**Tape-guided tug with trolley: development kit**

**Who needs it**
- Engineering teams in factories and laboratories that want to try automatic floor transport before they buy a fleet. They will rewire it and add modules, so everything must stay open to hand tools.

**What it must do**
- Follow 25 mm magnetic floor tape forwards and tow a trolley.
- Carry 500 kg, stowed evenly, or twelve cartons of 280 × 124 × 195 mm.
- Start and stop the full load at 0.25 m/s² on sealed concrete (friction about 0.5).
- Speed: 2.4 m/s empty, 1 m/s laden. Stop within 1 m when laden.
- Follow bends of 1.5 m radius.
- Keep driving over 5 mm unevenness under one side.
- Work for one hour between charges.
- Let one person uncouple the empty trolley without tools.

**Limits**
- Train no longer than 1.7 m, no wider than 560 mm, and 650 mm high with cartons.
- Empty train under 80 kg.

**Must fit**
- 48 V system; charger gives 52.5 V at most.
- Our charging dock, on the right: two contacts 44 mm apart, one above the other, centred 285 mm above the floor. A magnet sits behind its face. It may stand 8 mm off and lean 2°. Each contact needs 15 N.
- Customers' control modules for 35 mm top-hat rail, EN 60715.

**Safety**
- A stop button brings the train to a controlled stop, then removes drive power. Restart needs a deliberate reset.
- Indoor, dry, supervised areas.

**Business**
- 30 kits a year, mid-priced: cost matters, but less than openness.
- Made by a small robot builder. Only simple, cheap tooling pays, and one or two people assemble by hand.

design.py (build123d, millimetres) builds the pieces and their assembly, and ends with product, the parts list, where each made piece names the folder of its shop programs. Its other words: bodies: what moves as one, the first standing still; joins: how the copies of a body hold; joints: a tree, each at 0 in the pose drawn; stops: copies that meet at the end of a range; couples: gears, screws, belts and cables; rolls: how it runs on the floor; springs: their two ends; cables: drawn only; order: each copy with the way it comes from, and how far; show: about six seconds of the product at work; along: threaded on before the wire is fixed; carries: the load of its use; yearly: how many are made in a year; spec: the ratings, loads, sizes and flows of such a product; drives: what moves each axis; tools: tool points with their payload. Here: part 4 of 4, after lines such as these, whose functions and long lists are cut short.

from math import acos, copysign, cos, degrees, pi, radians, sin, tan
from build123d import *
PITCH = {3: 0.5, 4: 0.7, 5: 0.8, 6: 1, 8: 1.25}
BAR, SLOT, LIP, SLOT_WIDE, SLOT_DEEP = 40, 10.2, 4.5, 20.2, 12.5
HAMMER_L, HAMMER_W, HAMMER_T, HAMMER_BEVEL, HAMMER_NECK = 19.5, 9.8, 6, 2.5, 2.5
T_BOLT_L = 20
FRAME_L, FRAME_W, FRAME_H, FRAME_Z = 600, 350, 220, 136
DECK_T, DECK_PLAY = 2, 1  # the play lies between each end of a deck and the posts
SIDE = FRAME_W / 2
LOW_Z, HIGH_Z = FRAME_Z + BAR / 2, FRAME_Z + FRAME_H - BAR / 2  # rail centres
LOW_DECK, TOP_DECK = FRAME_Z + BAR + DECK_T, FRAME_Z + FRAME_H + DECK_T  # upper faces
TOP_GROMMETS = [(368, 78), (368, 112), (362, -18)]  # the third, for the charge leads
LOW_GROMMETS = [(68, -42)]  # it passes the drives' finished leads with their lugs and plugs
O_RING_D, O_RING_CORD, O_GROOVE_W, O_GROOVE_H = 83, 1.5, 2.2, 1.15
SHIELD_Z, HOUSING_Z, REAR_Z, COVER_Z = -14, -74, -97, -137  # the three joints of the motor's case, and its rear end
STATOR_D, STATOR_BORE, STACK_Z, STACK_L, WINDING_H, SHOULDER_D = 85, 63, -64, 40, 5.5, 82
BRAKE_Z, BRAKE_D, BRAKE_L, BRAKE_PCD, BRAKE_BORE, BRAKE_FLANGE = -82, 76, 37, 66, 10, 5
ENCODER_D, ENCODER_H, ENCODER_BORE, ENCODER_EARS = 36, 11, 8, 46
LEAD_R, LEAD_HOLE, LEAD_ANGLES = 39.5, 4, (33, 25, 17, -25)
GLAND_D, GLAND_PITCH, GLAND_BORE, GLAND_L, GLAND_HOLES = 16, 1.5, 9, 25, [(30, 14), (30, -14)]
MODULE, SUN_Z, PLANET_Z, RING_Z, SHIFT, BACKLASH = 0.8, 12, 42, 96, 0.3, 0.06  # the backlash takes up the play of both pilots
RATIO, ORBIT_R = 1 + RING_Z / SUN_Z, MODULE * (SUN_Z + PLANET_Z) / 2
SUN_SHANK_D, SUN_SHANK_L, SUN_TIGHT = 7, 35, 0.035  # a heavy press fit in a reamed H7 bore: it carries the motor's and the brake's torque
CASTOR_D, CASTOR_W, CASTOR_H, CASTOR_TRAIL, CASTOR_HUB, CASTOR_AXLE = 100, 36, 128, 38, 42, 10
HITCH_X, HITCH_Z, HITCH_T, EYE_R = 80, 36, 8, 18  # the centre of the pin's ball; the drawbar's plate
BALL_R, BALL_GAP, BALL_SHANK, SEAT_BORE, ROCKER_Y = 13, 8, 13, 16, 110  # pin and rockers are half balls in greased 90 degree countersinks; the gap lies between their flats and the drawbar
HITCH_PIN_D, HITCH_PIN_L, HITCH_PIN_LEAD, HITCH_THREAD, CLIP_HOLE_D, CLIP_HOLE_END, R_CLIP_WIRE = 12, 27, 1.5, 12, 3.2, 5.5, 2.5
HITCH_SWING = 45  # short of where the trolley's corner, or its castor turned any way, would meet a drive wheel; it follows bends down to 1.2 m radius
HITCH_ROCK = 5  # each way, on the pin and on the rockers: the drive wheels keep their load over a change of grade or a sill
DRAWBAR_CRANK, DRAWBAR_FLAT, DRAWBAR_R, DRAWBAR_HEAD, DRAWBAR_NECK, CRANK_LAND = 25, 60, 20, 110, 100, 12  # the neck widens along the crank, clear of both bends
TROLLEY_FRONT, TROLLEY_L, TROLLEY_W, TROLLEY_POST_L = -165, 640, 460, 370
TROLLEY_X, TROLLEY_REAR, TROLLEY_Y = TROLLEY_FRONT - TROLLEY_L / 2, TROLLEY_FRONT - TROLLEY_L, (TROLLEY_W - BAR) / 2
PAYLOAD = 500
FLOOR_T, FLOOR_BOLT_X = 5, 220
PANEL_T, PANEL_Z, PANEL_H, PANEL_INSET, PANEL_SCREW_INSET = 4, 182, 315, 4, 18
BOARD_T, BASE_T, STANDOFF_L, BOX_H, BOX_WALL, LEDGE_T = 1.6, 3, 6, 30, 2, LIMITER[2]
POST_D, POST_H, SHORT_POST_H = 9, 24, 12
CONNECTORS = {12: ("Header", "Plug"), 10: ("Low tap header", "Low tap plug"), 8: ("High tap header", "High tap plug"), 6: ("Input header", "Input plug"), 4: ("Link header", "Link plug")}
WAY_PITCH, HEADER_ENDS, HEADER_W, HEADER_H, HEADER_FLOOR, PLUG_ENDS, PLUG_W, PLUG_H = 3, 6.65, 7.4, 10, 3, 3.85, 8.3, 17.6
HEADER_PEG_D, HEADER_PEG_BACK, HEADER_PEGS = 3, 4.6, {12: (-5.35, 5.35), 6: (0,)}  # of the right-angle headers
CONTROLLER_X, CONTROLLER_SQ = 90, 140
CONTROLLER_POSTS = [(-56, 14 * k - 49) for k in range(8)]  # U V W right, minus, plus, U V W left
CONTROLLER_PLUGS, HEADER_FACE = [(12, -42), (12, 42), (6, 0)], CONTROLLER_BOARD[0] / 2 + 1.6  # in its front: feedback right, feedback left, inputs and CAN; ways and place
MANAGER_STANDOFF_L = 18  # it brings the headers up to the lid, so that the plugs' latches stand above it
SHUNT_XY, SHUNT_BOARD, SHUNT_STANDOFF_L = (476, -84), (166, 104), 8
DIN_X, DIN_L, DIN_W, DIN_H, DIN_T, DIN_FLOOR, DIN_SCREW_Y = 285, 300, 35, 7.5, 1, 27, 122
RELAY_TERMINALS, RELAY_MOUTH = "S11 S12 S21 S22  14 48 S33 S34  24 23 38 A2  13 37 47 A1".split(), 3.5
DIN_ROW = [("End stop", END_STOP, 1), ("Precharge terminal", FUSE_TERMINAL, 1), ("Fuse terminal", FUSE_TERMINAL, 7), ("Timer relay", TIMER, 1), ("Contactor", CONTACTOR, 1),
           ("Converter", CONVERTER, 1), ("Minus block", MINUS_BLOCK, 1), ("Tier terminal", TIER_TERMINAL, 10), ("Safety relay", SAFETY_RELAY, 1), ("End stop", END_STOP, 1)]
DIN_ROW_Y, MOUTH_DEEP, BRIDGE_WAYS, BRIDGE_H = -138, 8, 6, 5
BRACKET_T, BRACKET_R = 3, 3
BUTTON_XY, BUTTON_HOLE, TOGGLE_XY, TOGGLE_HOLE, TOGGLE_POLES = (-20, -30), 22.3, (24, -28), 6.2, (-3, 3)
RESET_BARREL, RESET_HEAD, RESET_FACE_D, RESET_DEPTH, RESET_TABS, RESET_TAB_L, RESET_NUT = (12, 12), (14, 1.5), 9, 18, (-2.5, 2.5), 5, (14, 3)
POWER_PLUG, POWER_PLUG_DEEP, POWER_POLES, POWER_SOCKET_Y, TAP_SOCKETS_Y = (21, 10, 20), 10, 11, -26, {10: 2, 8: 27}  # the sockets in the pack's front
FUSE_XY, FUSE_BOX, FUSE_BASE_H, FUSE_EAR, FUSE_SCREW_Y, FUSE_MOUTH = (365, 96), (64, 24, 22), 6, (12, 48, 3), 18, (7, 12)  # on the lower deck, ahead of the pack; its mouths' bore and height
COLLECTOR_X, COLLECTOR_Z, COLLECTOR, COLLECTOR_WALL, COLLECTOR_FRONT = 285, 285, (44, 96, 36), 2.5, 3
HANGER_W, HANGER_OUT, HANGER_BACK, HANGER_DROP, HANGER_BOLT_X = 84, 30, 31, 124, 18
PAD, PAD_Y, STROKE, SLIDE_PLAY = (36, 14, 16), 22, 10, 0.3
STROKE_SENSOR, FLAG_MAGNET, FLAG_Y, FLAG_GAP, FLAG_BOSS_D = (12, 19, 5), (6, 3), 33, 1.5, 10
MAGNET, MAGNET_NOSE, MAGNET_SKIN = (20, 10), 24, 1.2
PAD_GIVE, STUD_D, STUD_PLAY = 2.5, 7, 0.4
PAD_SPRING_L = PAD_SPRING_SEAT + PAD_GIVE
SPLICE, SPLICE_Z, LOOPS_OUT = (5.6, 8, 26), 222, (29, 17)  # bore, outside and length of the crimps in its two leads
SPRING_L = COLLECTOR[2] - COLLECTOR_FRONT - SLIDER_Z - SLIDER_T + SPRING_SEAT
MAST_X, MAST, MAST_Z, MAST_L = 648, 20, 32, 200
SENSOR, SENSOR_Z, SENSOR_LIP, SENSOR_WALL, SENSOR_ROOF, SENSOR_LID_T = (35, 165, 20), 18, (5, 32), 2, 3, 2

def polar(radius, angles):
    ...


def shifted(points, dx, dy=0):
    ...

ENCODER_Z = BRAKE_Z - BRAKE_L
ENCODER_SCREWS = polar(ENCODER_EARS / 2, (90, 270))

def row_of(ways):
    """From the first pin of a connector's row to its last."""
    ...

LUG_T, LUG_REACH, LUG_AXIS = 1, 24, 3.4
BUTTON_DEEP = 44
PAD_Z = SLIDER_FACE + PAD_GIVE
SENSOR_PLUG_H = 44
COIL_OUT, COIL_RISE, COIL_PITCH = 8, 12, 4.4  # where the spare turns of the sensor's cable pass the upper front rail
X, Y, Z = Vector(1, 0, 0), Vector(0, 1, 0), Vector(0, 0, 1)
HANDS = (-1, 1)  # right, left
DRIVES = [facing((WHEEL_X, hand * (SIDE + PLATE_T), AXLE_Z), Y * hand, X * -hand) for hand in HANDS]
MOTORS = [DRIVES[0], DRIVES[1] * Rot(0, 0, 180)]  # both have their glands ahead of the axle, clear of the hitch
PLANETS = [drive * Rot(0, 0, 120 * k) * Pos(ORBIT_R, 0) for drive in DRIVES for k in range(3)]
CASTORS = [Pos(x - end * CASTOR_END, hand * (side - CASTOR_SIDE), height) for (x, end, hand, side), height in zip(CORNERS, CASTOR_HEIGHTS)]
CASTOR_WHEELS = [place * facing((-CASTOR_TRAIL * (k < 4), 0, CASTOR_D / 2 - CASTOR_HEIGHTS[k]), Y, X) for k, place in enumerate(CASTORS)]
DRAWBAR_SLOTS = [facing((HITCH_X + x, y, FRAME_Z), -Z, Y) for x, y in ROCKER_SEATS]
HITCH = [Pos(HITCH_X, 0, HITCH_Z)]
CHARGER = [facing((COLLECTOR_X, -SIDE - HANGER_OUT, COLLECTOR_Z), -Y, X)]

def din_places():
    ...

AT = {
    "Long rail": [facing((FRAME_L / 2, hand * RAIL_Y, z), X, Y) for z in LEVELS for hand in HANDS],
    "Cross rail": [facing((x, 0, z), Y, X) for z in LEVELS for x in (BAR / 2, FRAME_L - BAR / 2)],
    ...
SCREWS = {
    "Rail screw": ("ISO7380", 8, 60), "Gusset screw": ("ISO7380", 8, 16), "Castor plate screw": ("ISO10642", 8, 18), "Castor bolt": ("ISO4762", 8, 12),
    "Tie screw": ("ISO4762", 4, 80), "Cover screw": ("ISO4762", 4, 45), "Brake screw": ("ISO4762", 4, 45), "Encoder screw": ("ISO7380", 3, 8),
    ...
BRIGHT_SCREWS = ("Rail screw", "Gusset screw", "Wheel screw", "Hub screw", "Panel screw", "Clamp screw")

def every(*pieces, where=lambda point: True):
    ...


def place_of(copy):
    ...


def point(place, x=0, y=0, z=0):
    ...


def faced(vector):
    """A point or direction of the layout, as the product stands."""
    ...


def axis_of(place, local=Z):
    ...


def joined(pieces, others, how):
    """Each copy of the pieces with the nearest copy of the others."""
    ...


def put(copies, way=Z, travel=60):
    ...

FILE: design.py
def along(copies, travel, local=Z):
    """Steps that bring copies in along an axis of their own, one step for each direction."""
    ways = {}
    for copy in copies:
        ways.setdefault(axis_of(place_of(copy), local), []).append(copy)
    return [step for way, those in ways.items() for step in put(those, way, travel)]


def screwed(*pieces, where=lambda point: True):
    return [step for piece in pieces for step in along(every(piece, where=where), SCREWS[piece][2] + 5 if piece in SCREWS else 15)]


def group(name, steps, way=Z, travel=60):
    return [{"group": name, "steps": steps}, *put(["@" + name], way, travel)]


def loaded(rails, way, travel):
    """The T-bolts and hammer nuts of these profiles slide in from their open ends."""
    inside = lambda copy, rail: max(abs(v) for v in point(place_of(rail).inverse() * place_of(copy))[:2]) < BAR / 2 and abs(Vector(axis_of(place_of(copy), X)).dot(Vector(axis_of(place_of(rail))))) > 0.9
    return put([copy for copy in every("T-bolt", "Hammer nut") if any(inside(copy, rail) and (place_of(copy).position.X < TROLLEY_FRONT) == rail.startswith("Trolley") for rail in rails)], way, travel)


def box(x=(-1e4, 1e4), y=(-1e4, 1e4), z=(-1e4, 1e4)):
    return lambda p: all(low <= v <= high for v, (low, high) in zip(p, (x, y, z)))


MIDDLE_Z = FRAME_Z + FRAME_H / 2
ON_TROLLEY, ON_TUG = box(x=(TROLLEY_REAR - BAR, TROLLEY_FRONT + 2 * PANEL_T)), box(x=(TROLLEY_FRONT + 2 * PANEL_T, 1e4))
BY_DRAWBAR = box(x=(TROLLEY_FRONT - DRAWBAR_HEAD, TROLLEY_FRONT), z=(0, FRAME_Z - 1))
IN_FRONT_CORNERS = box(x=(TROLLEY_FRONT - 2 * BAR, TROLLEY_FRONT), y=(1 - TROLLEY_Y, TROLLEY_Y - 1), z=(LOW_Z - 1, LOW_Z + 1))
TUG_LOW, TUG_HIGH = box(x=(-BAR, 1e4), z=(0, MIDDLE_Z - 10)), box(x=(-BAR, 1e4), z=(MIDDLE_Z - 10, 1e4))
ON_DECK, ON_COLLECTOR = box(y=(-SIDE, SIDE), z=(TOP_DECK - DECK_T, 1e4)), box(x=(COLLECTOR_X - HANGER_W, COLLECTOR_X + HANGER_W), y=(-1e4, -SIDE - 1))
SIDES = {"right": (box(y=(-1e4, 0)), -Y), "left": (box(y=(0, 1e4)), Y)}


def drive_steps(side):
    """Motor and gear are built apart and screwed together; the wheel goes on last."""
    here, out = SIDES[side]
    of = lambda *pieces: every(*pieces, where=here)
    o_rings, inner, outer = of("O-ring"), of("Wheel bearing inner"), of("Wheel bearing outer")
    rotor = [*put(of("Rotor shaft")), *put(of("Rotor"), -out, 110), *put(of("Sun"), out, SUN_SHANK_L + 5), *put(of("Front bearing inner", "Front bearing outer"), out, 40),
             *put(of("Rear bearing inner", "Rear bearing outer"), -out, 65), *put(of("Brake key"), Z, 10)]
    front = [*put(of("Front shield")), *put(of("Rotor seal"), -out, 25), *put(o_rings[:1], out, 10)]
    planets = [step for planet, cup, cage in zip(of("Planet"), of("Needle cup"), of("Needle cage")) for step in group(planet.lower(), [*put([planet]), *put([cup, cage], out, 15)], -out, 15)]
    carrier = [*put(of("Carrier")), *put(of("Thrust washer"), -out, 10), *planets, *put(of("Planet pin"), -out, 25)]
    gear = [*put(of("Bearing housing")), *put([inner[0], outer[0]], out, 40), *put([inner[1], outer[1]], out, 30), *put(of("Circlip"), out, 20), *put(of("Hub seal"), out, 12),
            *group(f"{side} carrier", carrier, -out, 60), *put(of("Hub"), out, 25), *put(of("Hub washer"), out, 10), *screwed("Hub screw", where=here),
            *put(o_rings[1:], -out, 25), *put(of("Ring gear"), -out, 25), *screwed("Housing screw", where=here)]
    drive = [*put(of("Stator housing")), *put(of("Stator"), -out, 65), *group(f"{side} rotor", rotor, out, 125), *group(f"{side} front", front, out, 40),
             *group(f"{side} rear", [*put(of("Rear shield")), *put(of("Wave washer", "Lead bush"), out, 15)], -out, 70), *screwed("Tie screw", where=here),
             *put(of("Brake", "Brake disc"), -out, 55), *screwed("Brake screw", where=here), *put(of("Encoder", "Encoder disc"), -out, 15), *screwed("Encoder screw", where=here),
             *put(of("Motor cover"), -out, 45), *screwed("Cover screw", "Gland", where=here), *group(f"{side} gear", gear, out, 20), *screwed("Flange screw", where=here)]
    return [*put(of("Drive plate"), out, 25), *screwed("Flange nut", where=lambda p: here(p) and ON_TUG(p) and p.Z == LOW_Z), *group(f"{side} drive", drive, out, 175), *screwed("Mounting screw", where=here),
            *group(f"{side} wheel", [*put(of("Wheel core")), {"put": of("Tread"), "in_place": "poured"}], out, 55),  # the tread is pressed and cured on the primed core
            *screwed("Wheel screw", where=here)]


def rectangle_steps(level):
    rear, front = every("Cross rail", where=level)
    rails = [step for rail in every("Long rail", where=level) for step in group(rail.lower(), [*put([rail]), *loaded([rail], X, FRAME_L)])]
    return [*put([rear]), *loaded([rear], Y, FRAME_W), *rails, *put([front]), *loaded([front], Y, FRAME_W)]


def by_post(post):
    x, y, _ = place_of(post).position
    return box(x=(x - 0.75 * BAR, x + 0.75 * BAR), y=(y - 0.75 * BAR, y + 0.75 * BAR))


def post_steps(post, way):
    """A post gets its gussets first, while a driver still reaches their screws."""
    here = by_post(post)
    return group(post.lower(), [*put([post]), *loaded([post], Z, TROLLEY_POST_L), *along(every("Gusset", where=lambda p: here(p) and not IN_FRONT_CORNERS(p)), 10, X), *screwed("Gusset screw", where=here)], way)


def gusset_steps(level):
    """The screws that hold the posts and their gussets to the rails."""
    on_rails = lambda p: level(p) and not any(by_post(post)(p) for post in every("Post", "Trolley post"))
    return [*along(every("Wide washer", where=level), 10), *screwed("Rail screw", where=level), *screwed("Gusset screw", where=on_rails)]


def castor_steps(where):
    kinds = [("Castor top", "Castor fork", "Castor wheel"), ("Low castor top", "Low castor fork", "Low castor wheel"), ("Fixed castor", "Fixed castor wheel")]
    units = [list(unit) for kind in kinds for unit in zip(*(every(piece, where=where) for piece in kind))]
    return [*put(every("Castor plate", where=where), -Z, 20), *screwed("Castor plate screw", where=where), *[step for unit in units for step in put(unit, -Z, 20)],
            *put(every("Lock washer", where=where), -Z, 5), *put(every("Castor bolt", where=where), -Z, CASTOR_H)]


def over_pin(copy, lift):
    """In from the rear under the tug, and down over the hitch pin."""
    return [{"put": [copy], "path": [faced(Z * lift), faced(X * -(HITCH_X + 1.5 * BAR))]}]


def box_steps(name, where):
    """Base plate, board with its posts and headers, and cover."""
    of = lambda *pieces: every(*pieces, where=where)
    board = [*put([f"{name} board-1"]), *put(of("Power post", "Short post", *HEADER_NAMES))]
    cooling = [step for copy in of("Heat block", f"{name} gap pad") for step in put([copy])]
    return group(name.lower(), [*put([f"{name} base-1"]), *put(of("Standoff", "Long standoff"), -Z, 25), *cooling, *group(f"{name.lower()} board", board),
                                *screwed("Board screw", where=where), *put([f"{name} cover-1"]), *put(of("Light pipe", "Short light pipe"), Z, 25)])


def deck_steps(name, where):
    return group(name.lower(), [*put([f"{name}-1"]), *put(every("Clinch nut", "Deck standoff", where=where), -Z, 15), *put(every("Grommet", "Large grommet", where=where), Z, 10)], Z, 30)


IN_CONTROLLER, IN_MANAGER, IN_SHUNT = box(x=(0, DIN_X), z=(TOP_DECK, 1e4)), box(x=(DIN_X, 1e4), y=(0, SIDE), z=(TOP_DECK, 1e4)), box(x=(DIN_X, 1e4), y=(-SIDE, 0), z=(TOP_DECK, 1e4))
ON_LOWER_DECK = box(x=(0, FRAME_L), y=(-SIDE, SIDE), z=(LOW_DECK - DECK_T, LOW_DECK + 5))
HEADER_NAMES, PLUG_NAMES = zip(*CONNECTORS.values())
DIN_MODULES = sorted(every(*din_places()), key=lambda module: place_of(module).position.Y)
SIDE_RAILS, END_RAILS = every("Trolley side rail"), every("Trolley end rail")
KEEPERS, (*TONGUE_SCREWS, PIN_SCREW) = every("Wide washer", where=BY_DRAWBAR), every("Tongue screw")
TOP_PADS, END_PADS = every("Sponge pad")[:2], every("Sponge pad")[2:]

ORDER = [
    *rectangle_steps(TUG_LOW), *[step for post in every("Post") for step in post_steps(post, X * copysign(1, place_of(post).position.X))], *gusset_steps(TUG_LOW),
    *castor_steps(ON_TUG), *drive_steps("right"), *drive_steps("left"),
    *deck_steps("Lower deck", ON_LOWER_DECK), *put(["Top-hat rail-2"]), *put(["Main fuse-1"]),
    *group("tray", [*put(["Battery tray-1"]), *along(END_PADS, 20)]), *put(["Battery-1"]), *put(TOP_PADS), *put(["Battery strap-1"]),
    *screwed("Flange nut", "Deck screw", "Holder screw", where=ON_LOWER_DECK),
    *rectangle_steps(TUG_HIGH), *gusset_steps(TUG_HIGH), *deck_steps("Top deck", ON_DECK),
    *box_steps("Controller", IN_CONTROLLER), *box_steps("Manager", IN_MANAGER), *put(every("Limiter", where=ON_DECK), Z, 30), *screwed("Box screw"),
    *group("shunt", [*put(["Shunt board-1"]), *put(every("Short post", "Capacitor", "Brake resistor", where=IN_SHUNT)), *screwed("Resistor screw", "Resistor nut")]), *screwed("Board screw", where=IN_SHUNT),
    *put(["Top-hat rail-1"]), *screwed("Deck screw", where=ON_DECK), *[step for module in DIN_MODULES for step in put([module], Y, DIN_L)], *put(["Terminal bridge-1"], Z, 25),
    *group("switches", [*put(["Switch bracket-1"]), *put(["Reset button-1"], Y, 30), *put(["Reset nut-1"], -Y, 25), *put(["Stop button-1"], Z, 20), *put(["Contact block-1"], -Z, 15),
                        *put(["Power switch-1"], -Z, 20), *screwed("Switch nut")]), *screwed("Flange nut", where=ON_DECK),
    *put(every("Ring lug", where=ON_DECK), Z, 10), *screwed("Lug screw", where=ON_DECK), *along(every(*PLUG_NAMES, "Battery plug"), 30),
    *group("bracket", [*put(["Collector bracket-1"]), *put(every("Clinch nut", where=ON_COLLECTOR), Y, 8)], -Y, 25),
    *along(every("Flange nut", where=lambda p: ON_COLLECTOR(p) and p.Z == HIGH_Z), HANGER_OUT + 5),
    *group("collector", [*put(["Collector housing-1"]), *put(every("Return spring"), Y, 40),
                         *group("slider", [*put(["Collector slider-1"]), *put(["Magnet-1", "Flag magnet-1"], Y, 30), *put(every("Pad spring"), -Y, 20), *put(every("Charge pad"), -Y, 30),
                                           *put(every("Ring lug", where=ON_COLLECTOR), Y, 15), *screwed("Lug screw", where=ON_COLLECTOR)], Y, 45), *put(["Stroke sensor-1"], Y, 25)], -Y, 20),
    *put(every("Limiter", where=ON_COLLECTOR), -Y, 10), *screwed("Collector screw"), *put(every("Butt splice"), -Y, 30), *put(["Sensor clamp-1"], X, 60), *screwed("Clamp screw"), *put(["Sensor post-1"], Z, 160), *screwed("Set screw"),
    *put(["Sensor foot-1"], -Z, 27), *screwed("Foot screw"),
    *group("sensor", [*put(["Sensor housing-1"]), *put(["Port cap-1", *every("Sensor light pipe")], Z, 20), *group("sensor board", [*put(["Sensor board-1"]), *put(["Sensor socket-1"])], -Z, 35), *screwed("Socket nut"),
                      *put(every("Tapping screw")[:2], -Z, 15), *put(["Sensor lid-1"], -Z, 10), *put(every("Tapping screw")[2:], -Z, 15)], X, 20), *screwed("Sensor screw"), *put(["Sensor plug-1"], Z, 15),
    {**put(["Cable holder-1"], X, 15)[0], "turn": {"at": faced(place_of("Cable holder-1").position), "axis": faced(X), "angle": 90}},
    *along(every("Gusset cover"), 15, (X + Y).normalized()), *along(every("End cap", where=ON_TUG), 15),
    *group("tongue", [*put(["Hitch tongue-1"]), *put(["Hitch pin-1"], Z, 10), *along([PIN_SCREW], 20)], -Z, 40), *along(TONGUE_SCREWS, 20),
    {"group": "trolley", "steps": [
        *put(END_RAILS[:1]), *loaded(END_RAILS[:1], Y, TROLLEY_W), *post_steps("Trolley post-1", Z), *post_steps("Trolley post-2", Z), *put(SIDE_RAILS, -Z), *loaded(SIDE_RAILS, -X, TROLLEY_L),
        *post_steps("Trolley post-3", Z), *put(END_RAILS[1:]), *loaded(END_RAILS[1:], Y, TROLLEY_W), *post_steps("Trolley post-4", Z),
        *gusset_steps(lambda p: ON_TROLLEY(p) and not BY_DRAWBAR(p) and not IN_FRONT_CORNERS(p)),
        *put(every("Gusset", where=IN_FRONT_CORNERS), Z, BAR + 5), *along(every("Gusset screw", where=IN_FRONT_CORNERS), 2 * BAR),
        *put(every("Rocker"), -Z, 10), *put(["Drawbar-1"], -Z, 20), *put(KEEPERS, -Z, 10), *screwed("Drawbar screw"),
        *castor_steps(ON_TROLLEY), *put(["Trolley floor-1"], Z, TROLLEY_POST_L), *screwed("Flange nut", where=ON_TROLLEY),
        *along(every("Side panel", "End panel"), 20), *along(every("Panel washer"), 10), *screwed("Panel screw"), *along(every("End cap", where=ON_TROLLEY), 15)]},
    *over_pin("@trolley", HITCH_PIN_L - BALL_GAP + 1), *over_pin("Pin washer-1", 55), *put(["R-clip-1"], -X, 30), *put(every("Carton")[:6], Z, 350), *put(every("Carton")[6:], Z, 160),
]

# ---- cables

MOUTHS = {name: shape[1] for name, shape, _ in DIN_ROW}


def mouth(module, k):
    """Into a wire mouth of a rail module, from above."""
    x, z, *y = MOUTHS[module.rpartition("-")[0]][k]
    return [point(place_of(module), x, sum(y), z + rise) for rise in (10, -MOUTH_DEEP)]


def relay(terminal):
    return mouth("Safety relay-1", RELAY_TERMINALS.index(terminal))


def fuse_end(way):
    return [point(AT["Main fuse"][0], way * (FUSE_BOX[0] / 2 + run), 0, FUSE_MOUTH[1]) for run in (6, -MOUTH_DEEP)]


def lug(k):
    return [point(AT["Ring lug"][k - 1], LUG_REACH + run, 0, LUG_AXIS) for run in (8, 0)]


def plug(copy, x=0, y=0):
    return [point(place_of(copy), x, y, PLUG_H + rise) for rise in (10, 0)]


def cavity(ways, *numbers):
    """The place of a plug's cavity, or the middle of several. They count from +x, first along the row away from the latch."""
    places = [(row_of(ways) / 2 - WAY_PITCH * column, WAY_PITCH * (row - 0.5)) for row, column in (divmod(n - 1, ways // 2) for n in numbers)]
    return [sum(values) / len(numbers) for values in zip(*places)]


def over(x, y, height):
    return x, y, TOP_DECK + height


def hole(grommet, dx=0, dy=0):
    """Up through a grommet of the top deck."""
    x, y = TOP_GROMMETS[grommet]
    return [over(x + dx, y + dy, height) for height in (-20, 12)]


def cable(d, colour, start, *way, first_body="frame"):
    """start and the last of way are ends as mouth, lug and plug give them; between them stand points and lists of points."""
    points = [Vector(p) for part in (start[::-1], *way) for p in (part if isinstance(part, list) else [part])]
    legs = [(b - a).normalized() for a, b in zip(points, points[1:])]
    headings = [legs[0], legs[0], *[(a + b).normalized() for a, b in zip(legs[1:-2], legs[2:-1])], legs[-1], legs[-1]]
    return {"d": d, "finish": f"{colour} plastic", "through": [[first_body if k < 2 else "frame", faced(p), faced(h)] for k, (p, h) in enumerate(zip(points, headings))]}


DRIVE_CAVITIES = [(1, 2, 3, 7, 8), (11, 12), (4, 5, 6, 9, 10)]  # Hall sensors, brake, encoder


def drive_cables(k):
    """Three phases leave by one gland; Hall, brake and encoder leads by the other. All rise through the lower deck and round the rear rail."""
    drive, hand, lanes = MOTORS[k], HANDS[k], polar(2, (90, 210, 330))
    local = lambda xy, z: point(drive, *xy, z)
    leads = [[local(xy, z) for z in (HOUSING_Z, STACK_Z - WINDING_H)] for xy in polar(LEAD_R, LEAD_ANGLES)]
    beside = [[local(xy, z) for z in (BRAKE_Z - 4, ENCODER_Z + 1)] for xy in polar(LEAD_R + 0.4, LEAD_ANGLES)]
    starts = [*zip(leads, beside), ([local((24, -24), ENCODER_Z - 3), local((24, -24), ENCODER_Z)], []), ([local((ENCODER_D / 2 + 3, -8), ENCODER_Z - 4), local((ENCODER_D / 2 - 2, -8), ENCODER_Z - 4)], [])]
    found = []
    for n, (start, inside) in enumerate(starts):
        gland = shifted([GLAND_HOLES[n // 3]], *lanes[n % 3])[0]
        dx, dy = (polar(6.6, range(0, 360, 36)) + polar(1.8, (0, 180)))[6 * k + n]
        x, y, z = local(gland, COVER_Z - GLAND_L)
        gx, gy = LOW_GROMMETS[0]
        rear = CONTROLLER_POSTS[5 * k + n][1] if n < 3 else hand * 28 + (14, -14, 0)[n - 3]
        way = [inside, local(gland, COVER_Z + 8), local(gland, COVER_Z), local(gland, COVER_Z - GLAND_L + 3), (x, y, z), (x - 4, y - hand * 16, z + 18), (gx + dx + 0.3 * (x - gx), gy / 2 + dy, FRAME_Z + 4), (gx + dx, gy + dy, LOW_DECK - 10), (gx + dx, gy + dy, LOW_DECK + 30),
               (BAR + dx, (gy + rear) / 2, HIGH_Z - 70), (-BAR / 4, rear, HIGH_Z - 36), (-BAR / 2 - 4, rear, HIGH_Z + 10)]
        if n < 3:
            found.append(cable(2.6, ("orange", "yellow", "red")[n], start, *way, over(-BAR / 2 - 2, rear, 28), lug(5 * k + n + 1)))
        else:
            end = cavity(12, *DRIVE_CAVITIES[n - 3])
            lane = CONTROLLER_PLUGS[k][1] + end[0]
            found.append(cable(2.6, ("orange", "black", "grey")[n - 3], start, *way, over(-BAR / 2, rear, 52), over(CONTROLLER_X / 3, rear, 66), over(130, lane, 50), over(176, lane, 42), over(190, lane, 24),
                               plug(f"Plug-{k + 1}", *end)))
    return found


def battery_lead(pole):
    return [point(AT["Battery plug"][0], pole * POWER_POLES / 2, 0, POWER_PLUG[2] + run) for run in (12, 0)]


def charge_loop(k):
    """The collector's leads are spliced to the harness, and hang in a loop beside the frame."""
    out = LOOPS_OUT[k]
    y, splice = -SIDE - out, [point(AT["Butt splice"][k], z=run * SPLICE[2]) for run in (0.9, 0.5, -0.5, -0.9)]
    return [(366, y - 6, 272), *splice, (404 - out / 3, y, 150), (364, y, 104 + out / 3), (334, y, 160), (342, y + 6, 236), (352, -SIDE + 40, 282), (360, -50, 296)]


def sensor_coil():
    """Three turns of spare cable, which hang in the holder on the upper front rail."""
    return [(FRAME_L + COIL_OUT + COIL_PITCH * k / 8, (36 + k / 2) * sin(k * pi / 4), HIGH_Z + COIL_RISE + 81 * (cos(k * pi / 4) - 1)) for k in range(21, -1, -1)]


def switch_leg(copy, x, y, deep):
    return [point(place_of(copy), x, y, -deep - run) for run in (6, 0)]


SENSOR_TOP = point(AT["Sensor plug"][0], z=SENSOR_PLUG_H)

# Supply rails
# 48 V pack, 60 A: battery plug > main fuse 50 A > manager (pack post, load post) > contactor 80 A > controller's plus post; minus through the minus block. 6 mm2 silicone wire
# The main fuse stands ahead of the pack, so that only 100 mm of lead is unfused, and that touches no metal
# The controller draws 50 A at most, and the manager's switch trips by itself at 60 A. Rated torque at full speed takes 47 A; peak torque is a phase current, to be had up to a third of full speed
# 48 V bus at the controller: the shunt regulator hangs on the contactor's output and takes the braking energy above 53.6 V and 54.1 V. Each resistor has a fuse and a heat cut-out
# With all tolerances added it is on by 54.65 V, short of the cells' limit of 54.75 V, and off again above the charger's 52.5 V
# 48 V charge, 52.5 V at most: collector pads > fuse terminal 7 > manager's charge post, and minus block. The charger's voltage wakes the manager, which only then switches the pads to the pack. The fuse is 20 A
# 48 V switched, 4 A: contactor's input > fuse terminal 1 > power switch > precharge terminal > converter. Fuse terminals 2 to 6 are bridged to it, and spare
# Key: the power switch's second pole starts the manager through its link plug; switched off, or with the pack flat, the manager cuts its own supply
# Precharge: precharge terminal (22 ohm and a diode) > safety relay 23-24 > contactor's output. It fills the bus's capacitors in 0.4 s; the timer relay closes the contactor after 1 s
# In these terminals the fuse or resistor lies before the last mouth
# 24 V, 4 A: converter > tier terminals; it feeds the sensors and the safety relay, and through that the timer relay, the contactor's coil and the brakes
# Tier terminals: the lowest level is bridged for 24 V and the middle one for 0 V; on top, 5 and 6 are the CAN pair and 7 is the stroke sensor's signal. Their bridges aren't drawn
# Motors, 23 A rated and 60 A peak: three 3.3 mm2 ETFE wires each, from the controller's posts 1 to 3 (right) and 6 to 8 (left)
# Brakes (24 V, 0.6 A), Hall sensors (5 V) and encoders (3.3 V): three leads a drive, from the controller's 12-way plugs
# Stop button, stop category 1: both contacts go to the safety relay (S11 to S22). At once, 13-14 has the controller brake within the tyres' grip, and 23-24 opens the precharge
# 3 s later, whatever is pressed meanwhile, 37-38 drops the contactor, and 47-48 the torque-off inputs and brakes on the input plug. Nothing feeds the bus then, and the boards' own supplies drain it
# Reset: S33 > reset button > contactor's mirror contact > S34. After a stop, and after switching on, the relay closes only when that button is pressed and let go; with a welded contactor it stays open
# Tape sensor, battery manager and stroke sensor: tier terminals 5 to 7, and from there to the input plug. Cell taps, fused in the pack, and thermistor: the two tap leads to the manager
# Drive plugs: 1 to 3 Hall signals, 7 and 8 their 5 V and 0 V; 4 to 6 encoder, 9 and 10 its 3.3 V and 0 V; 11 and 12 brake
# Input plug: 1 torque-off inputs and brakes, 2 quick stop, 3 stroke sensor (the CAN lead's third core), 4 and 5 CAN, 6 0 V. Link plug: 1 and 2 CAN, 3 and 4 key
CABLES = [
    *drive_cables(0), *drive_cables(1),
    cable(5.5, "red", battery_lead(1), (308, 59, 200), (310, 79, 195), fuse_end(-1)),
    cable(5.5, "black", battery_lead(-1), (340, 44, 232), (362, 68, 296), hole(0, -2, -4), over(356, 60, 66), over(330, 38, 84), mouth("Minus block-1", 5)),
    cable(5.5, "red", fuse_end(1), (424, 94, 214), (400, 88, 262), (374, 83, 304), hole(0, 2, 4), over(372, 92, 26), lug(9)),
    cable(5.5, "red", lug(11), over(366, 30, 48), over(338, -14, 76), mouth("Contactor-1", 3)),
    cable(5.5, "red", mouth("Contactor-1", 0), over(226, -52, 82), over(186, -92, 44), over(110, -104, 22), over(20, -90, 32), over(-20, -30, 52), over(-20, 7, 42), lug(5)),
    cable(5.5, "blue", mouth("Minus block-1", 0), over(232, 4, 80), over(182, -78, 50), over(110, -92, 16), over(24, -80, 24), over(-12, -44, 60), over(-22, -12, 48), lug(4)),
    cable(5.5, "blue", mouth("Minus block-1", 4), over(330, 24, 84), over(392, 14, 46), lug(12)),
    cable(4.5, "red", mouth("Contactor-1", 1), over(272, -24, 86), over(334, -36, 72), over(352, -56, 30), lug(14)),
    cable(4.5, "black", mouth("Minus block-1", 3), over(318, 8, 80), over(346, -60, 52), over(348, -100, 24), lug(13)),
    cable(5, "red", lug(16), charge_loop(0), hole(2, -3, -3), over(350, -44, 76), over(328, -68, 104), mouth("Fuse terminal-7", 1), first_body="pad 2"),
    cable(5, "dark red", lug(15), charge_loop(1), hole(2, 3, 3), over(350, 4, 72), over(306, 26, 92), mouth("Minus block-1", 2), first_body="pad 1"),
    cable(5, "red", mouth("Fuse terminal-7", 2), over(344, -56, 92), over(380, 20, 62), over(410, 66, 46), lug(10)),
    cable(2, "red", mouth("Contactor-1", 2), over(336, -70, 84), over(332, -118, 86), mouth("Fuse terminal-1", 2)),
    cable(2, "red", mouth("Fuse terminal-1", 0), over(200, -90, 74), over(186, 30, 52), over(176, 96, 36), switch_leg("Power switch-1", -4, TOGGLE_POLES[0], 18)),
    cable(2, "red", switch_leg("Power switch-1", 4, TOGGLE_POLES[0], 18), over(196, 96, 40), over(196, 20, 58), over(204, -104, 80), mouth("Precharge terminal-1", 0)),
    cable(2, "red", mouth("Precharge terminal-1", 1), over(290, -104, 106), over(246, -40, 98), mouth("Converter-1", 0)),
    cable(2, "red", mouth("Precharge terminal-1", 2), over(324, -106, 112), over(318, 0, 116), over(316, 96, 104), relay("23")),
    cable(2, "red", relay("24"), over(310, 90, 100), over(290, 10, 108), over(262, -36, 84), mouth("Contactor-1", 6)),
    cable(2, "blue", mouth("Converter-1", 1), over(262, 18, 72), mouth("Minus block-1", 1)),
    cable(2, "red", mouth("Converter-1", 2), over(322, 26, 72), mouth("Tier terminal-1", 5)),
    cable(2, "blue", mouth("Converter-1", 3), over(326, 30, 80), mouth("Tier terminal-2", 4)),
    *[cable(1.5, "white", switch_leg("Power switch-1", x, TOGGLE_POLES[1], 18), over(188, 128 - x / 2, 34), over(226, 132 - x / 2, 62), over(285, 130 - x / 2, 84), over(350, 102 - x / 2, 92),
            over(430, 64 - x / 2, 80), over(484, 42 - x / 2, 68), plug("Link plug-1", *cavity(4, number))) for x, number in ((-4, 4), (4, 3))],
    *[cable(2, "purple", switch_leg("Contact block-1", x, y, BUTTON_DEEP), over(156, 111 + y + x / 3, 10), over(200, 113 + y / 2 + x / 3, 22), over(232, 107 + 5 * k, 58), relay(RELAY_TERMINALS[k]))
      for k, (x, y) in enumerate((x, y) for x in (9, -9) for y in (-12, 12))],
    *[cable(2, "red", mouth(f"Tier terminal-{8 - k}", 5), over(326 + k, 97, 60 + 6 * k), relay(terminal)) for k, terminal in enumerate(("13", "37", "47", "A1"))],
    cable(2, "blue", mouth("Tier terminal-10", 4), over(319, 110, 80), relay("A2")),
    cable(2, "red", relay("38"), over(322, 100, 108), over(324, 10, 108), over(323, -56, 84), mouth("Timer relay-1", 0)),
    cable(2, "blue", mouth("Timer relay-1", 1), over(328, -36, 92), over(326, 40, 98), mouth("Tier terminal-3", 4)),
    cable(2, "red", mouth("Timer relay-1", 2), over(252, -44, 78), mouth("Contactor-1", 4)),
    cable(1.5, "white", relay("S33"), over(244, 118, 70), over(206, 104, 42), over(160, 98, 30), over(144, 104, 36), switch_leg("Reset button-1", RESET_TABS[0], 0, RESET_DEPTH + RESET_TAB_L)),
    cable(1.5, "white", switch_leg("Reset button-1", RESET_TABS[1], 0, RESET_DEPTH + RESET_TAB_L), over(156, 102, 34), over(204, 84, 46), over(246, 40, 92), over(298, -28, 92), mouth("Contactor-1", 7)),
    cable(1.5, "white", mouth("Contactor-1", 8), over(304, 0, 88), over(282, 80, 100), over(260, 118, 76), relay("S34")),
    cable(2, "blue", mouth("Contactor-1", 5), over(314, 0, 84), over(314, 36, 86), mouth("Tier terminal-1", 4)),
    cable(2, "purple", relay("14"), over(252, 98, 84), over(214, 50, 64), over(200, 6, 22), plug("Input plug-1", *cavity(6, 2))),
    cable(2, "purple", relay("48"), over(250, 104, 90), over(210, 52, 70), over(196, 12, 24), plug("Input plug-1", *cavity(6, 1))),
    cable(2, "blue", mouth("Tier terminal-2", 1), over(232, 38, 70), over(204, -6, 26), plug("Input plug-1", *cavity(6, 6))),
    cable(3.5, "white", mouth("Tier terminal-5", 2), over(240, 52, 92), over(204, 2, 34), plug("Input plug-1", *cavity(6, 4, 5))),
    cable(3, "blue", plug("Link plug-1", *cavity(4, 1, 2)), over(474, 36, 62), over(390, 56, 66), over(336, 76, 92), mouth("Tier terminal-6", 3)),
    cable(3.5, "blue", plug("Low tap plug-2"), (304, 70, 222), (350, 104, 290), hole(1, -3, 0), over(392, 118, 62), over(466, 120, 72), plug("Low tap plug-1")),
    cable(3.5, "red", plug("High tap plug-2"), (306, 96, 220), (358, 113, 286), hole(1, 3, 1), over(400, 124, 70), over(488, 122, 82), plug("High tap plug-1")),
    cable(1.5, "white", [point(AT["Stroke sensor"][0], 0, -STROKE_SENSOR[1] / 2 - run, STROKE_SENSOR[2] / 2) for run in (6, 0)], [point(CHARGER[0], x, 0, 3) for x in (0, 24)],
          (324, -212, 292), (346, -196, 340), over(348, -150, 40), over(344, -30, 96), over(312, 70, 108), mouth("Tier terminal-7", 3)),
    cable(4, "black", [(*SENSOR_TOP[:2], SENSOR_TOP[2] + rise) for rise in (15, 0)], (MAST_X + 26, -24, LOW_Z), (MAST_X + 4, -24, 205), sensor_coil(), over(FRAME_L + 6, -20, 0),
          over(FRAME_L - 14, -22, 12), over(FRAME_L - 80, -12, 10), over(410, -8, 22), over(372, 30, 74), over(330, 64, 98), mouth("Tier terminal-5", 3)),
]

# ---- pieces


def made(name, material, finish, **more):
    return {name: {"folder": name.lower().replace(" ", "_").replace("-", "_"), "material": material, "finish": finish, **more}}


def bought(name, what, material, finish, grams, **more):
    return {name: {"bought": what, "material": material, "finish": finish, "grams": grams, **more}}


def threads(size, points, start, end, male=False, pitch=None):
    return [{"male": male, "d": size, "pitch": pitch or PITCH[size], "from": [x, y, start], "to": [x, y, end]} for x, y in points]


AXIS = [(0, 0)]
PROFILE, MACHINED, SHEET = "aluminium 6063-T6", "aluminium 6061-T6", "aluminium 5052-H32"
SILVER, BLACK = "aluminium", "black paint"
SWIVEL = "heavy-duty swivel castor, hardened races, top plate 100 x 85, 128 high, 100 x 36 nylon on ball bearings, 350 kg"
LOW_SWIVEL = "heavy-duty swivel castor, hardened races, top plate 100 x 85, 120 high, 100 x 36 nylon on ball bearings, 350 kg"
FIXED = "heavy-duty fixed castor, plate 100 x 85, 128 high, nylon wheel 100 x 36 on ball bearings, 350 kg"
MOTOR = "frameless servo motor 85 x 40, bore 51, 20 poles, 48 V, 23 A, 3.3 N m, 3000 rpm, 60 A peak, Hall sensors"
FRONT_BEARINGS, REAR_BEARINGS = "ball bearing 6003-2Z C3, 17 x 35 x 10", "ball bearing 6001-2Z C3, 12 x 28 x 8"
BRAKE, ENCODER = "spring-applied brake 2 N m, 24 V 15 W, bore 10, 76 x 37, flange", "kit encoder 4096 pulses, 3.3 V, clamp hub, bore 8"
WHEEL_BEARINGS, NEEDLES = "angular contact ball bearing 71907, 35 x 55 x 10", "drawn cup needle bearing HK1010, 10 x 14 x 10"
BUTTON, RESET = "latching push button 22 mm, green, 2 NC, 24 V 6 A", "panel push button 12 mm, momentary, flush, 2 A"
PIECES = {
    **made("Long rail", PROFILE, SILVER), **made("Cross rail", PROFILE, SILVER), **made("Post", PROFILE, SILVER),
    **made("Top deck", "stainless steel 304", "stainless steel"), **made("Lower deck", "stainless steel 304", "stainless steel"),
    **made("Drive plate", "stainless steel 304", "stainless steel"), **made("Castor plate", "mild steel S235", "zinc steel"),
    **made("Front shield", MACHINED, BLACK), **made("Stator housing", MACHINED, BLACK), **made("Rear shield", MACHINED, BLACK), **made("Motor cover", MACHINED, SILVER),
    **made("Rotor shaft", "alloy steel 42CrMo4", "steel"), **made("Sun", "case-hardening steel 16MnCr5", "steel"), **made("Planet", "case-hardening steel 16MnCr5", "steel"),
    **made("Planet pin", "case-hardening steel 16MnCr5", "steel"), **made("Ring gear", "alloy steel 42CrMo4", "blackened steel"), **made("Carrier", "alloy steel 42CrMo4", "steel"),
    **made("Bearing housing", MACHINED, BLACK), **made("Hub", "alloy steel 42CrMo4", "zinc steel"), **made("Hub washer", "steel C45", "blackened steel"),
    **made("Wheel core", MACHINED, BLACK), **made("Tread", "rubber NR", "black rubber"),
    **made("Hitch tongue", "mild steel S235", "black paint"), **made("Drawbar", "structural steel S355", "zinc steel"),
    **made("Hitch pin", "steel C45", "blackened steel"), **made("Rocker", "steel C45", "blackened steel"),
    **made("Trolley side rail", PROFILE, SILVER), **made("Trolley end rail", PROFILE, SILVER), **made("Trolley post", PROFILE, SILVER),
    **made("Trolley floor", SHEET, "aluminium"), **made("Side panel", "acrylic", "clear"), **made("End panel", "acrylic", "clear"),
    **made("Controller base", SHEET, "aluminium"), **made("Controller board", "FR4", "green"), **made("Controller cover", "PA12", "black plastic"),
    **made("Manager base", SHEET, "aluminium"), **made("Manager board", "FR4", "green"), **made("Manager cover", "PA12", "black plastic"),
    **made("Controller gap pad", "silicone", "grey rubber"), **made("Manager gap pad", "silicone", "grey rubber"), **made("Heat block", MACHINED, SILVER),
    **made("Shunt board", "FR4", "green"), **made("Switch bracket", SHEET, "black paint"), **made("Battery strap", "stainless steel 304", "stainless steel"),
    **made("Collector bracket", "structural steel S355", "black paint"), **made("Collector housing", "PA12", "black plastic"), **made("Collector slider", "PA12", "black plastic"),
    **made("Charge pad", "copper", "copper"), **made("Return spring", "stainless steel 304", "stainless steel"), **made("Pad spring", "stainless steel 304", "stainless steel"),
    **made("Sensor clamp", MACHINED, BLACK), **made("Sensor post", PROFILE, SILVER), **made("Sensor foot", "PA12", "black plastic"),
    **made("Sensor housing", "PA12", "black plastic"), **made("Sensor lid", "acetal (POM)", "black plastic"), **made("Sensor board", "FR4", "green"),
    **made("Battery tray", "stainless steel 304", "stainless steel"),
    **{name: {"bought": f"{standard} M{size}x{length}", **({"finish": "zinc steel"} if name in BRIGHT_SCREWS else {})} for name, (standard, size, length) in SCREWS.items()},
    "Tapping screw": {"bought": "TAPPING 2.9x9.5"}, "Sensor screw": {"bought": "TAPPING 2.9x13"}, "Resistor nut": {"bought": "ISO4032 M3"}, "Panel washer": {"bought": "ISO7089 M8"},
    "Clinch nut": {"bought": "CLINCH M4"}, "Standoff": {"bought": f"STANDOFF M3x{STANDOFF_L}"}, "Deck standoff": {"bought": f"STANDOFF M3x{SHUNT_STANDOFF_L}"},
    "Long standoff": {"bought": f"STANDOFF M3x{MANAGER_STANDOFF_L}"},
    "O-ring": {"bought": f"ORING {O_RING_D}x{O_RING_CORD}"}, "Magnet": {"bought": f"MAGNET {MAGNET[0]}x{MAGNET[1]}"}, "Flag magnet": {"bought": f"MAGNET {FLAG_MAGNET[0]}x{FLAG_MAGNET[1]}"},
    **bought("Front bearing inner", FRONT_BEARINGS, "bearing steel 100Cr6", "steel", 13), **bought("Front bearing outer", FRONT_BEARINGS, "bearing steel 100Cr6", "steel", 26),
    **bought("Rear bearing inner", REAR_BEARINGS, "bearing steel 100Cr6", "steel", 7), **bought("Rear bearing outer", REAR_BEARINGS, "bearing steel 100Cr6", "steel", 15),
    **bought("Pin washer", "washer ISO 8738 for a 12 mm clevis pin, 12 x 25 x 3", "mild steel", "zinc steel", 9),
    **bought("End cap", "end cap for slot profile 40 x 40", "PA6", "black plastic", 6),
    **bought("Gusset", "die-cast gusset bracket 40 x 40, slot 10", "aluminium A380", "aluminium", 48),
    **bought("Gusset cover", "cover cap for gusset bracket 40 x 40", "PA6", "black plastic", 7),
    **bought("Hammer nut", "hammer nut with spring leaf, for profile, slot 10, M8, steel", "mild steel", "zinc steel", 6.8, threads=threads(8, AXIS, HAMMER_NECK, -HAMMER_T)),
    **bought("T-bolt", "T-bolt M8 x 20 with spring leaf, for profile, slot 10, steel 8.8", "mild steel", "zinc steel", 17, threads=threads(8, AXIS, HAMMER_NECK, T_BOLT_L, True)),
    **bought("Flange nut", "serrated flange nut M8, class 8, zinc plated, DIN 6923", "steel, class 8", "zinc steel", 7.9, threads=threads(8, AXIS, 0, 8)),
    **bought("Lock washer", "spring lock washer DIN 128 for M8, 8.1 x 14.8 x 1.6", "spring steel", "zinc steel", 1.5), **bought("Wide washer", "large washer ISO 7093 for M8, 8.4 x 24 x 2", "mild steel", "zinc steel", 6.2),
    **bought("Limiter", "plain spacer for M4, 4.3 x 6 x 3, brass", "brass", "nickel", 0.4),
    **bought("Grommet", "rubber grommet for a 25 mm hole, 25 x 19, 2 mm panel", "rubber", "black rubber", 3, flexible=True),
    **bought("Large grommet", "rubber grommet for a 40 mm hole, 40 x 32, 2 mm panel", "rubber", "black rubber", 7, flexible=True),
    **bought("Castor top", SWIVEL, "zinc steel", "zinc steel", 340), **bought("Castor fork", SWIVEL, "zinc steel", "zinc steel", 480), **bought("Castor wheel", SWIVEL, "PA6", "white plastic", 250),
    **bought("Low castor top", LOW_SWIVEL, "zinc steel", "zinc steel", 340), **bought("Low castor fork", LOW_SWIVEL, "zinc steel", "zinc steel", 450), **bought("Low castor wheel", LOW_SWIVEL, "PA6", "white plastic", 250),
    **bought("Fixed castor", FIXED, "zinc steel", "zinc steel", 660), **bought("Fixed castor wheel", FIXED, "PA6", "white plastic", 250),
    **bought("Stator", MOTOR, "laminated silicon steel and copper", "copper", 790), **bought("Rotor", MOTOR, "steel ring with neodymium magnets", "nickel", 290),
    **bought("Brake", BRAKE, "mild steel S235", "zinc steel", 760, threads=threads(3, ENCODER_SCREWS, ENCODER_Z, ENCODER_Z + 8)), **bought("Brake disc", BRAKE, "steel hub, aluminium disc with linings", "black", 53),
    **bought("Encoder", ENCODER, "PBT-GF30", "black plastic", 14), **bought("Encoder disc", ENCODER, "aluminium", "aluminium", 4),
    **bought("Lead bush", "insulating bush 3.4 x 4 x 8, silicone on glass braid", "silicone", "white rubber", 0.1),
    **bought("Brake key", "parallel key DIN6885 A 3 x 3 x 10, steel C45", "steel C45", "steel", 0.7),
    **bought("Wave washer", "wave washer for bearing 6001, 21 x 27.5, 2 mm free height", "spring steel", "blackened steel", 0.6, flexible=True),
    **bought("Wheel bearing inner", WHEEL_BEARINGS, "bearing steel 100Cr6", "steel", 28), **bought("Wheel bearing outer", WHEEL_BEARINGS, "bearing steel 100Cr6", "steel", 47),
    **bought("Needle cup", NEEDLES, "case-hardened sheet steel", "steel", 2.3), **bought("Needle cage", NEEDLES, "bearing steel 100Cr6", "steel", 1.8),
    **bought("Thrust washer", "thrust washer AS1024, 10 x 24 x 1, hardened", "spring steel", "steel", 2.9),
    **bought("Rotor seal", "rotary shaft seal 17 x 30 x 7, type A, nbr", "rubber NBR", "black rubber", 5), **bought("Hub seal", "rotary shaft seal 40 x 62 x 7, type A, nbr", "rubber NBR", "black rubber", 18),
    **bought("Circlip", "internal circlip DIN 472, 55 x 2", "spring steel", "blackened steel", 8, flexible=True),
    **bought("Gland", "cable gland M16 x 1.5, nylon, with a three-hole insert", "PA6", "black plastic", 6, threads=threads(GLAND_D, AXIS, 0, -8, True, GLAND_PITCH)),
    **bought("R-clip", "R-clip 2.5 mm, for 9 to 13 mm pin, DIN11024, zinc-plated", "spring steel", "zinc steel", 4, flexible=True),
    **bought("Carton", "carton of goods 280 x 124 x 195", "card", "#58a832 paint", 1000, prop=True),
    **bought("Power post", "solder terminal post M4, 24 high, brass, 100 A", "brass", "brass", 12, threads=threads(4, AXIS, POST_H, POST_H - 7.5)),
    **bought("Short post", "solder terminal post M4, 12 high, brass, 100 A", "brass", "brass", 6, threads=threads(4, AXIS, SHORT_POST_H, SHORT_POST_H - 7.5)),
    **bought("Light pipe", "light pipe 3 x 20, clear", "polycarbonate", "clear", 0.2), **bought("Short light pipe", "light pipe 3 x 8, clear", "polycarbonate", "clear", 0.1),
    **bought("Sensor light pipe", "light pipe 3 x 10, clear", "polycarbonate", "clear", 0.1),
    **bought("Ring lug", "crimp ring terminal M4, yellow, insulated", "copper", "yellow plastic", 2.5),
    **bought("Butt splice", "crimp butt splice 6 mm2, yellow, insulated", "copper", "yellow plastic", 2),
    **{name: entry for ways, (header, plug) in CONNECTORS.items() for name, entry in {
        **bought(header, f"Micro-Fit 3.0 header, {ways} ways, keyed, {'right-angle' if ways in HEADER_PEGS else 'upright'}", "PBT-GF30 V0", "black plastic", ways / 5),
        **bought(plug, f"Micro-Fit 3.0 crimp plug, {ways} ways, keyed, with latch", "PA6 V0", "white plastic", ways / 5)}.items()},
    **bought("Capacitor", "electrolytic capacitor 1000 uF 80 V, 18 x 32", "aluminium", "#26222e plastic", 12),
    **bought("Brake resistor", "aluminium-housed resistor 1.2 ohm 100 W", "aluminium", "aluminium", 115),
    **bought("Top-hat rail", "top-hat rail EN 60715, 35 x 7.5, slotted, 300 long", "zinc steel", "zinc steel", 100),
    **bought("End stop", "rail clip end stop, 8 mm", "PA6 V0", "grey plastic", 9),
    **bought("Fuse terminal", "rail clip fuse terminal, 7.5 mm, with its fuse, 60 V", "PA6 V0", "black plastic", 45),
    **bought("Precharge terminal", "rail clip component terminal, 7.5 mm, with a 22 ohm PTC resistor and a 3 A diode", "PA6 V0", "black plastic", 45),
    **bought("Main fuse", "screw-down fuse holder with lid, with a 50 A bolt-down MIDI fuse, 70 V DC", "PA6-GF30 V0", "black plastic", 45),
    **bought("Timer relay", "rail clip timer relay, 22.5 mm, 24 V 1 W, on after 1 s and off at once", "PC V0", "black plastic", 90),
    **bought("Contactor", "rail clip DC contactor 80 A, coil 24 V 3 W, with a normally closed mirror contact", "PA6 V0", "#1f5fa8 plastic", 260),
    **bought("Converter", "rail clip DC converter 48 V to 24 V, 100 W", "PC V0", "#1d4d3a plastic", 170),
    **bought("Minus block", "rail clip distribution terminal block, 6 ways, 125 A", "PA6 V0", "#2b4f9e plastic", 95),
    **bought("Tier terminal", "rail clip terminal block, three levels, 2.5 mm2", "PA6 V0", "#b9ae9c plastic", 24),
    **bought("Safety relay", "rail clip safety relay, 22.5 mm, 24 V 2 W, two channels, monitored manual reset with feedback loop, two contacts open at once and two after 3 s, not retriggerable",
             "PC V0", "#8a8d90 plastic", 190),
    **bought("Terminal bridge", "plug-in terminal bridge, 6 ways, 7.5 mm pitch, insulated", "PA6 V0", "#b02030 plastic", 7),
    **bought("Stop button", BUTTON, "PA6", "#3fb8a5 plastic", 18, threads=threads(22, AXIS, 0, -14, True, 1)), **bought("Contact block", BUTTON, "PA6 V0", "#27406e plastic", 32, threads=threads(22, AXIS, -BRACKET_T, -14, pitch=1)),
    **bought("Power switch", "miniature toggle switch, two poles, on-off, 60 V 4 A, M6 bush", "PA6 V0", "nickel", 6, threads=threads(6, AXIS, -BRACKET_T, 5, True, 0.75)),
    **bought("Switch nut", "bush nut M6 x 0.75, 8 across flats", "brass", "nickel", 0.4, threads=threads(6, AXIS, 0, 1.6, pitch=0.75)),
    **bought("Reset button", RESET, "stainless steel 304", "stainless steel", 5.8, threads=threads(RESET_BARREL[0], AXIS, 0, -RESET_BARREL[1], True, 0.75)),
    **bought("Reset nut", "panel nut M12 x 0.75, 14 across flats", "brass", "nickel", 1.1, threads=threads(RESET_BARREL[0], AXIS, 0, RESET_NUT[1], pitch=0.75)),
    **bought("Battery", "LiFePO4 battery pack 48 V 4.5 Ah 60 A, 15 cells in series, with thermistor and sockets for power and fused cell taps", "lithium cells in shrink sleeve", "#d9a514 plastic", 2100),
    **bought("Battery plug", "power plug, 2 poles, 90 A, keyed", "PA6 V0", "yellow plastic", 8),
    **bought("Sponge pad", "self-adhesive EPDM sponge pad 30 x 25 x 5, firm", "foam", "black rubber", 0.8),
    **bought("Stroke sensor", "Hall switch for either pole, on at 45 mT and off at 35 mT, potted, 4.5 to 24 V, with lead", "PBT-GF30", "black plastic", 1),
    **bought("Sensor socket", "M12 panel socket, 4 poles, for board mounting, put in from behind", "brass", "nickel", 14, threads=threads(12, AXIS, -SENSOR_ROOF, 14, True, 1)),
    **bought("Socket nut", "panel nut M12 x 1, 16 across flats", "brass", "nickel", 2.7, threads=threads(12, AXIS, 0, 3, pitch=1)),
    **bought("Cable holder", "quarter-turn clip for slot 10, with a cable tie", "PA6", "black plastic", 3),
    **bought("Sensor plug", "M12 moulded plug, 4 poles, on its cable", "TPU", "black plastic", 14, threads=threads(12, AXIS, 6, 14, pitch=1)),
    **bought("Port cap", "push-in plug for a 12 mm hole, slotted, soft", "rubber", "light grey rubber", 1),
}

# ---- what moves

BODIES, JOINTS, COUPLES = {"frame": []}, [], []


def hinge(name, on, moves, place, axis, **more):
    BODIES[name] = moves
    JOINTS.append({"name": name, "type": "hinge", "on": on, "moves": name, "at": faced(place.position), "axis": faced(axis), **more})


for k, (side, (here, _)) in enumerate(SIDES.items()):
    hinge(f"{side} wheel", "frame", every("Carrier", "Planet pin", "Thrust washer", "Needle cage", "Wheel bearing inner", "Hub", "Hub washer", "Hub screw", "Wheel core", "Tread", "Wheel screw", where=here), DRIVES[k], Y)
    hinge(f"{side} rotor", "frame", every("Rotor shaft", "Rotor", "Sun", "Brake key", "Brake disc", "Encoder disc", "Front bearing inner", "Rear bearing inner", where=here), DRIVES[k], Y)
    for n in range(3 * k + 1, 3 * k + 4):
        hinge(f"planet {n}", f"{side} wheel", [f"Planet-{n}", f"Needle cup-{n}"], PLANETS[n - 1], Y)
        COUPLES.append({"follows": f"planet {n}", "drive": f"{side} wheel", "ratio": -RING_Z / PLANET_Z, "between": [f"Planet-{n}", f"Ring gear-{k + 1}"], "planet": True})
    COUPLES.append({"follows": f"{side} rotor", "drive": f"{side} wheel", "ratio": RATIO, "between": [f"Sun-{k + 1}", f"Planet-{3 * k + 1}"], "planet": True})

FORKS, SWIVEL_WHEELS = every("Castor fork", "Low castor fork"), every("Castor wheel", "Low castor wheel")
ROLLING = FORKS + SWIVEL_WHEELS + every("Fixed castor wheel")
BODIES["hitch"] = ["Drawbar-1", *every("Low castor top", "Lock washer", "Castor bolt", where=BY_DRAWBAR)]
JOINTS.append({"name": "hitch", "type": "ball", "on": "frame", "moves": "hitch", "at": faced(HITCH[0].position), "axis": faced(Z),
               "range": {"turn": [-HITCH_SWING, HITCH_SWING], "tilt": [-HITCH_ROCK, HITCH_ROCK], "lean": [-HITCH_ROCK, HITCH_ROCK]}})
hinge("trolley", "hitch", [copy for copy in every(*AT, where=ON_TROLLEY) if copy not in ROLLING + BODIES["hitch"]], DRAWBAR_SLOTS[0], Y, range=[-HITCH_ROCK, HITCH_ROCK])
for n, (fork, wheel) in enumerate(zip(FORKS, SWIVEL_WHEELS), 1):
    hinge(f"swivel {n}", "frame" if n < 3 else "hitch", [fork], CASTORS[n - 1], Z)
    hinge(f"castor wheel {n}", f"swivel {n}", [wheel], CASTOR_WHEELS[n - 1], Y)
for n in (1, 2):
    hinge(f"trolley wheel {n}", "trolley", [f"Fixed castor wheel-{n}"], CASTOR_WHEELS[n + 3], Y)
BODIES["charge pads"] = every("Collector slider", "Magnet", "Flag magnet")
JOINTS.append({"name": "charge pads", "type": "slide", "on": "frame", "moves": "charge pads", "at": faced(CHARGER[0].position), "axis": faced(-Y), "range": [0, STROKE]})
STOPS = [{"joint": "charge pads", "at": 0, "between": ["Collector slider-1", "Collector bracket-1"]}, {"joint": "charge pads", "at": STROKE, "between": ["Collector slider-1", "Collector housing-1"]},
         *[{"joint": "hitch.turn", "at": way * HITCH_SWING, "between": ["Drawbar-1", "Hitch tongue-1"]} for way in (-1, 1)],
         *[{"joint": "trolley", "at": way * HITCH_ROCK, "between": [KEEPERS[0], "Drawbar-1"]} for way in (-1, 1)]]
COILS = [{"copy": spring, "from": ["charge pads", faced(place_of(spring).position)], "to": ["frame", faced(point(place_of(spring), z=SPRING_L))]} for spring in every("Return spring")]
for n, (pad, spring, ring, bolt) in enumerate(zip(*(every(piece, where=ON_COLLECTOR) for piece in ("Charge pad", "Pad spring", "Ring lug", "Lug screw"))), 1):
    BODIES[f"pad {n}"] = [pad, ring, bolt]
    JOINTS.append({"name": f"pad {n}", "type": "slide", "on": "charge pads", "moves": f"pad {n}", "at": faced(place_of(spring).position), "axis": faced(Y), "range": [0, PAD_GIVE]})
    STOPS += [{"joint": f"pad {n}", "at": 0, "between": [ring, "Collector slider-1"]}, {"joint": f"pad {n}", "at": PAD_GIVE, "between": [pad, "Collector slider-1"]}]
    COILS.append({"copy": spring, "from": ["charge pads", faced(place_of(spring).position)], "to": [f"pad {n}", faced(point(place_of(spring), z=PAD_SPRING_L))]})
PAD_PROUD = PAD_Z + PAD[2] - COLLECTOR[2]

product = {
    "name": "Mobile robot development kit, with trolley",
    "yearly": 30,
    "pieces": PIECES,
    "bodies": BODIES,
    "joins": [
        *[[cap, rail, "press"] for cap, rail in zip(every("End cap"), [rail for rail in every("Cross rail") for _ in HANDS] + every("Post", "Trolley post"))],  # their pegs are ribbed
        *joined("Gusset cover", "Gusset", "snap"), *joined("R-clip", "Hitch pin", "snap"), *joined("Cable holder", "Cross rail", "clamp"), *[[copy, "Top-hat rail-1", "clamp"] for copy in DIN_MODULES],
        *[[copy, "Top deck-1", "press"] for copy in every("Clinch nut", "Deck standoff", where=ON_DECK)],
        *[[copy, "Lower deck-1", "press"] for copy in every("Clinch nut", where=ON_LOWER_DECK)],
        *[[copy, "Collector bracket-1", "press"] for copy in every("Clinch nut", where=ON_COLLECTOR)],
        *joined("Stator", "Stator housing", "glue"), *joined("Rotor", "Rotor shaft", "glue"), *joined("Lead bush", "Rear shield", "glue"), *joined("Tread", "Wheel core", "overmould"),
        *joined("Hub screw", "Carrier", "glue"),  # thread-locker; the hexagon carries the torque
        [PIN_SCREW, "Hitch pin-1", "glue"],  # thread-locker, as the eye swings on the pin
        *joined("Encoder disc", "Rotor shaft", "clamp"),
        *joined("Sun, Front bearing inner, Rear bearing inner", "Rotor shaft", "press"), *joined("Rotor seal", "Front shield", "press"), *joined("Front bearing outer", "Front shield", "glue"),
        *joined("Planet pin", "Carrier", "press"), *joined("Needle cup", "Planet", "press"), *joined("Wheel bearing outer, Hub seal", "Bearing housing", "press"),
        *joined("Standoff, Long standoff", "Controller base, Manager base", "press"), *joined(", ".join(["Power post", "Short post", *HEADER_NAMES]), "Controller board, Manager board, Shunt board", "solder"),
        *[join for header, plug in CONNECTORS.values() for join in joined(plug, f"{header}, Battery", "snap")],
        *joined("Battery plug", "Battery", "press"), *joined("Terminal bridge", "Fuse terminal", "press"),  # both hold by their sprung contacts
        *joined("Capacitor, Brake resistor", "Shunt board", "solder"), *joined("Sensor socket", "Sensor board", "solder"),
        *joined("Controller gap pad, Manager gap pad", "Controller base, Heat block", "glue"),  # these pads are self-adhesive
        *[[pad, "Battery-1", "glue"] for pad in TOP_PADS], *[[pad, "Battery tray-1", "glue"] for pad in END_PADS],  # self-adhesive too
        *joined("Heat block", "Manager base", "glue"),  # heat-conducting epoxy
        *joined("Light pipe, Short light pipe, Sensor light pipe", "Controller cover, Manager cover, Sensor housing", "glue"),
        *joined("Magnet, Flag magnet", "Collector slider", "glue"), *joined("Stroke sensor", "Collector housing", "glue"),
        *joined("Port cap", "Sensor housing", "press"),
        *[[carton, under, "rests"] for carton, under in zip(every("Carton"), ["Trolley floor-1"] * 6 + every("Carton"))],
    ],
    "joints": JOINTS,
    "couples": COUPLES,
    "stops": STOPS,
    "springs": COILS,
    "drives": [{"joint": f"{side} wheel", "by": [f"Stator-{k}", f"Rotor-{k}"], "rated": 29, "peak": 70, "speed": 2000, "brake": True} for k, side in enumerate(SIDES, 1)],
    "rolls": {"along": faced(X), "wheels": [[f"{side} wheel", f"Tread-{k}"] for k, side in enumerate(SIDES, 1)] + [[f"castor wheel {n}", wheel] for n, wheel in enumerate(SWIVEL_WHEELS, 1)]
              + [[f"trolley wheel {n}", f"Fixed castor wheel-{n}"] for n in (1, 2)]},
    "cables": CABLES,
    "order": ORDER,
    "show": [{"move": {"roll": 600}, "seconds": 2.5}, {"move": {"hitch.turn": 30, "swivel 1": 25, "swivel 2": 25}, "seconds": 1.2}, {"move": {"hitch.turn": 0, "swivel 1": 0, "swivel 2": 0}, "seconds": 1.2},
             {"move": {"charge pads": STROKE}, "seconds": 0.5}, {"move": {"pad 1": PAD_PROUD, "pad 2": PAD_PROUD}, "seconds": 0.3}, {"move": {"charge pads": 0, "pad 1": 0, "pad 2": 0}, "seconds": 0.5}],
    "tools": [{"on": "Trolley floor-1", "at": faced(Vector(TROLLEY_X, 0, FRAME_Z + BAR + FLOOR_T)), "payload_kg": PAYLOAD}],
    "carries": [{"on": ["Trolley floor-1"], "newtons": round(9.81 * PAYLOAD)}],
    "spec": {"grams": 67000, "volts": 48},
}
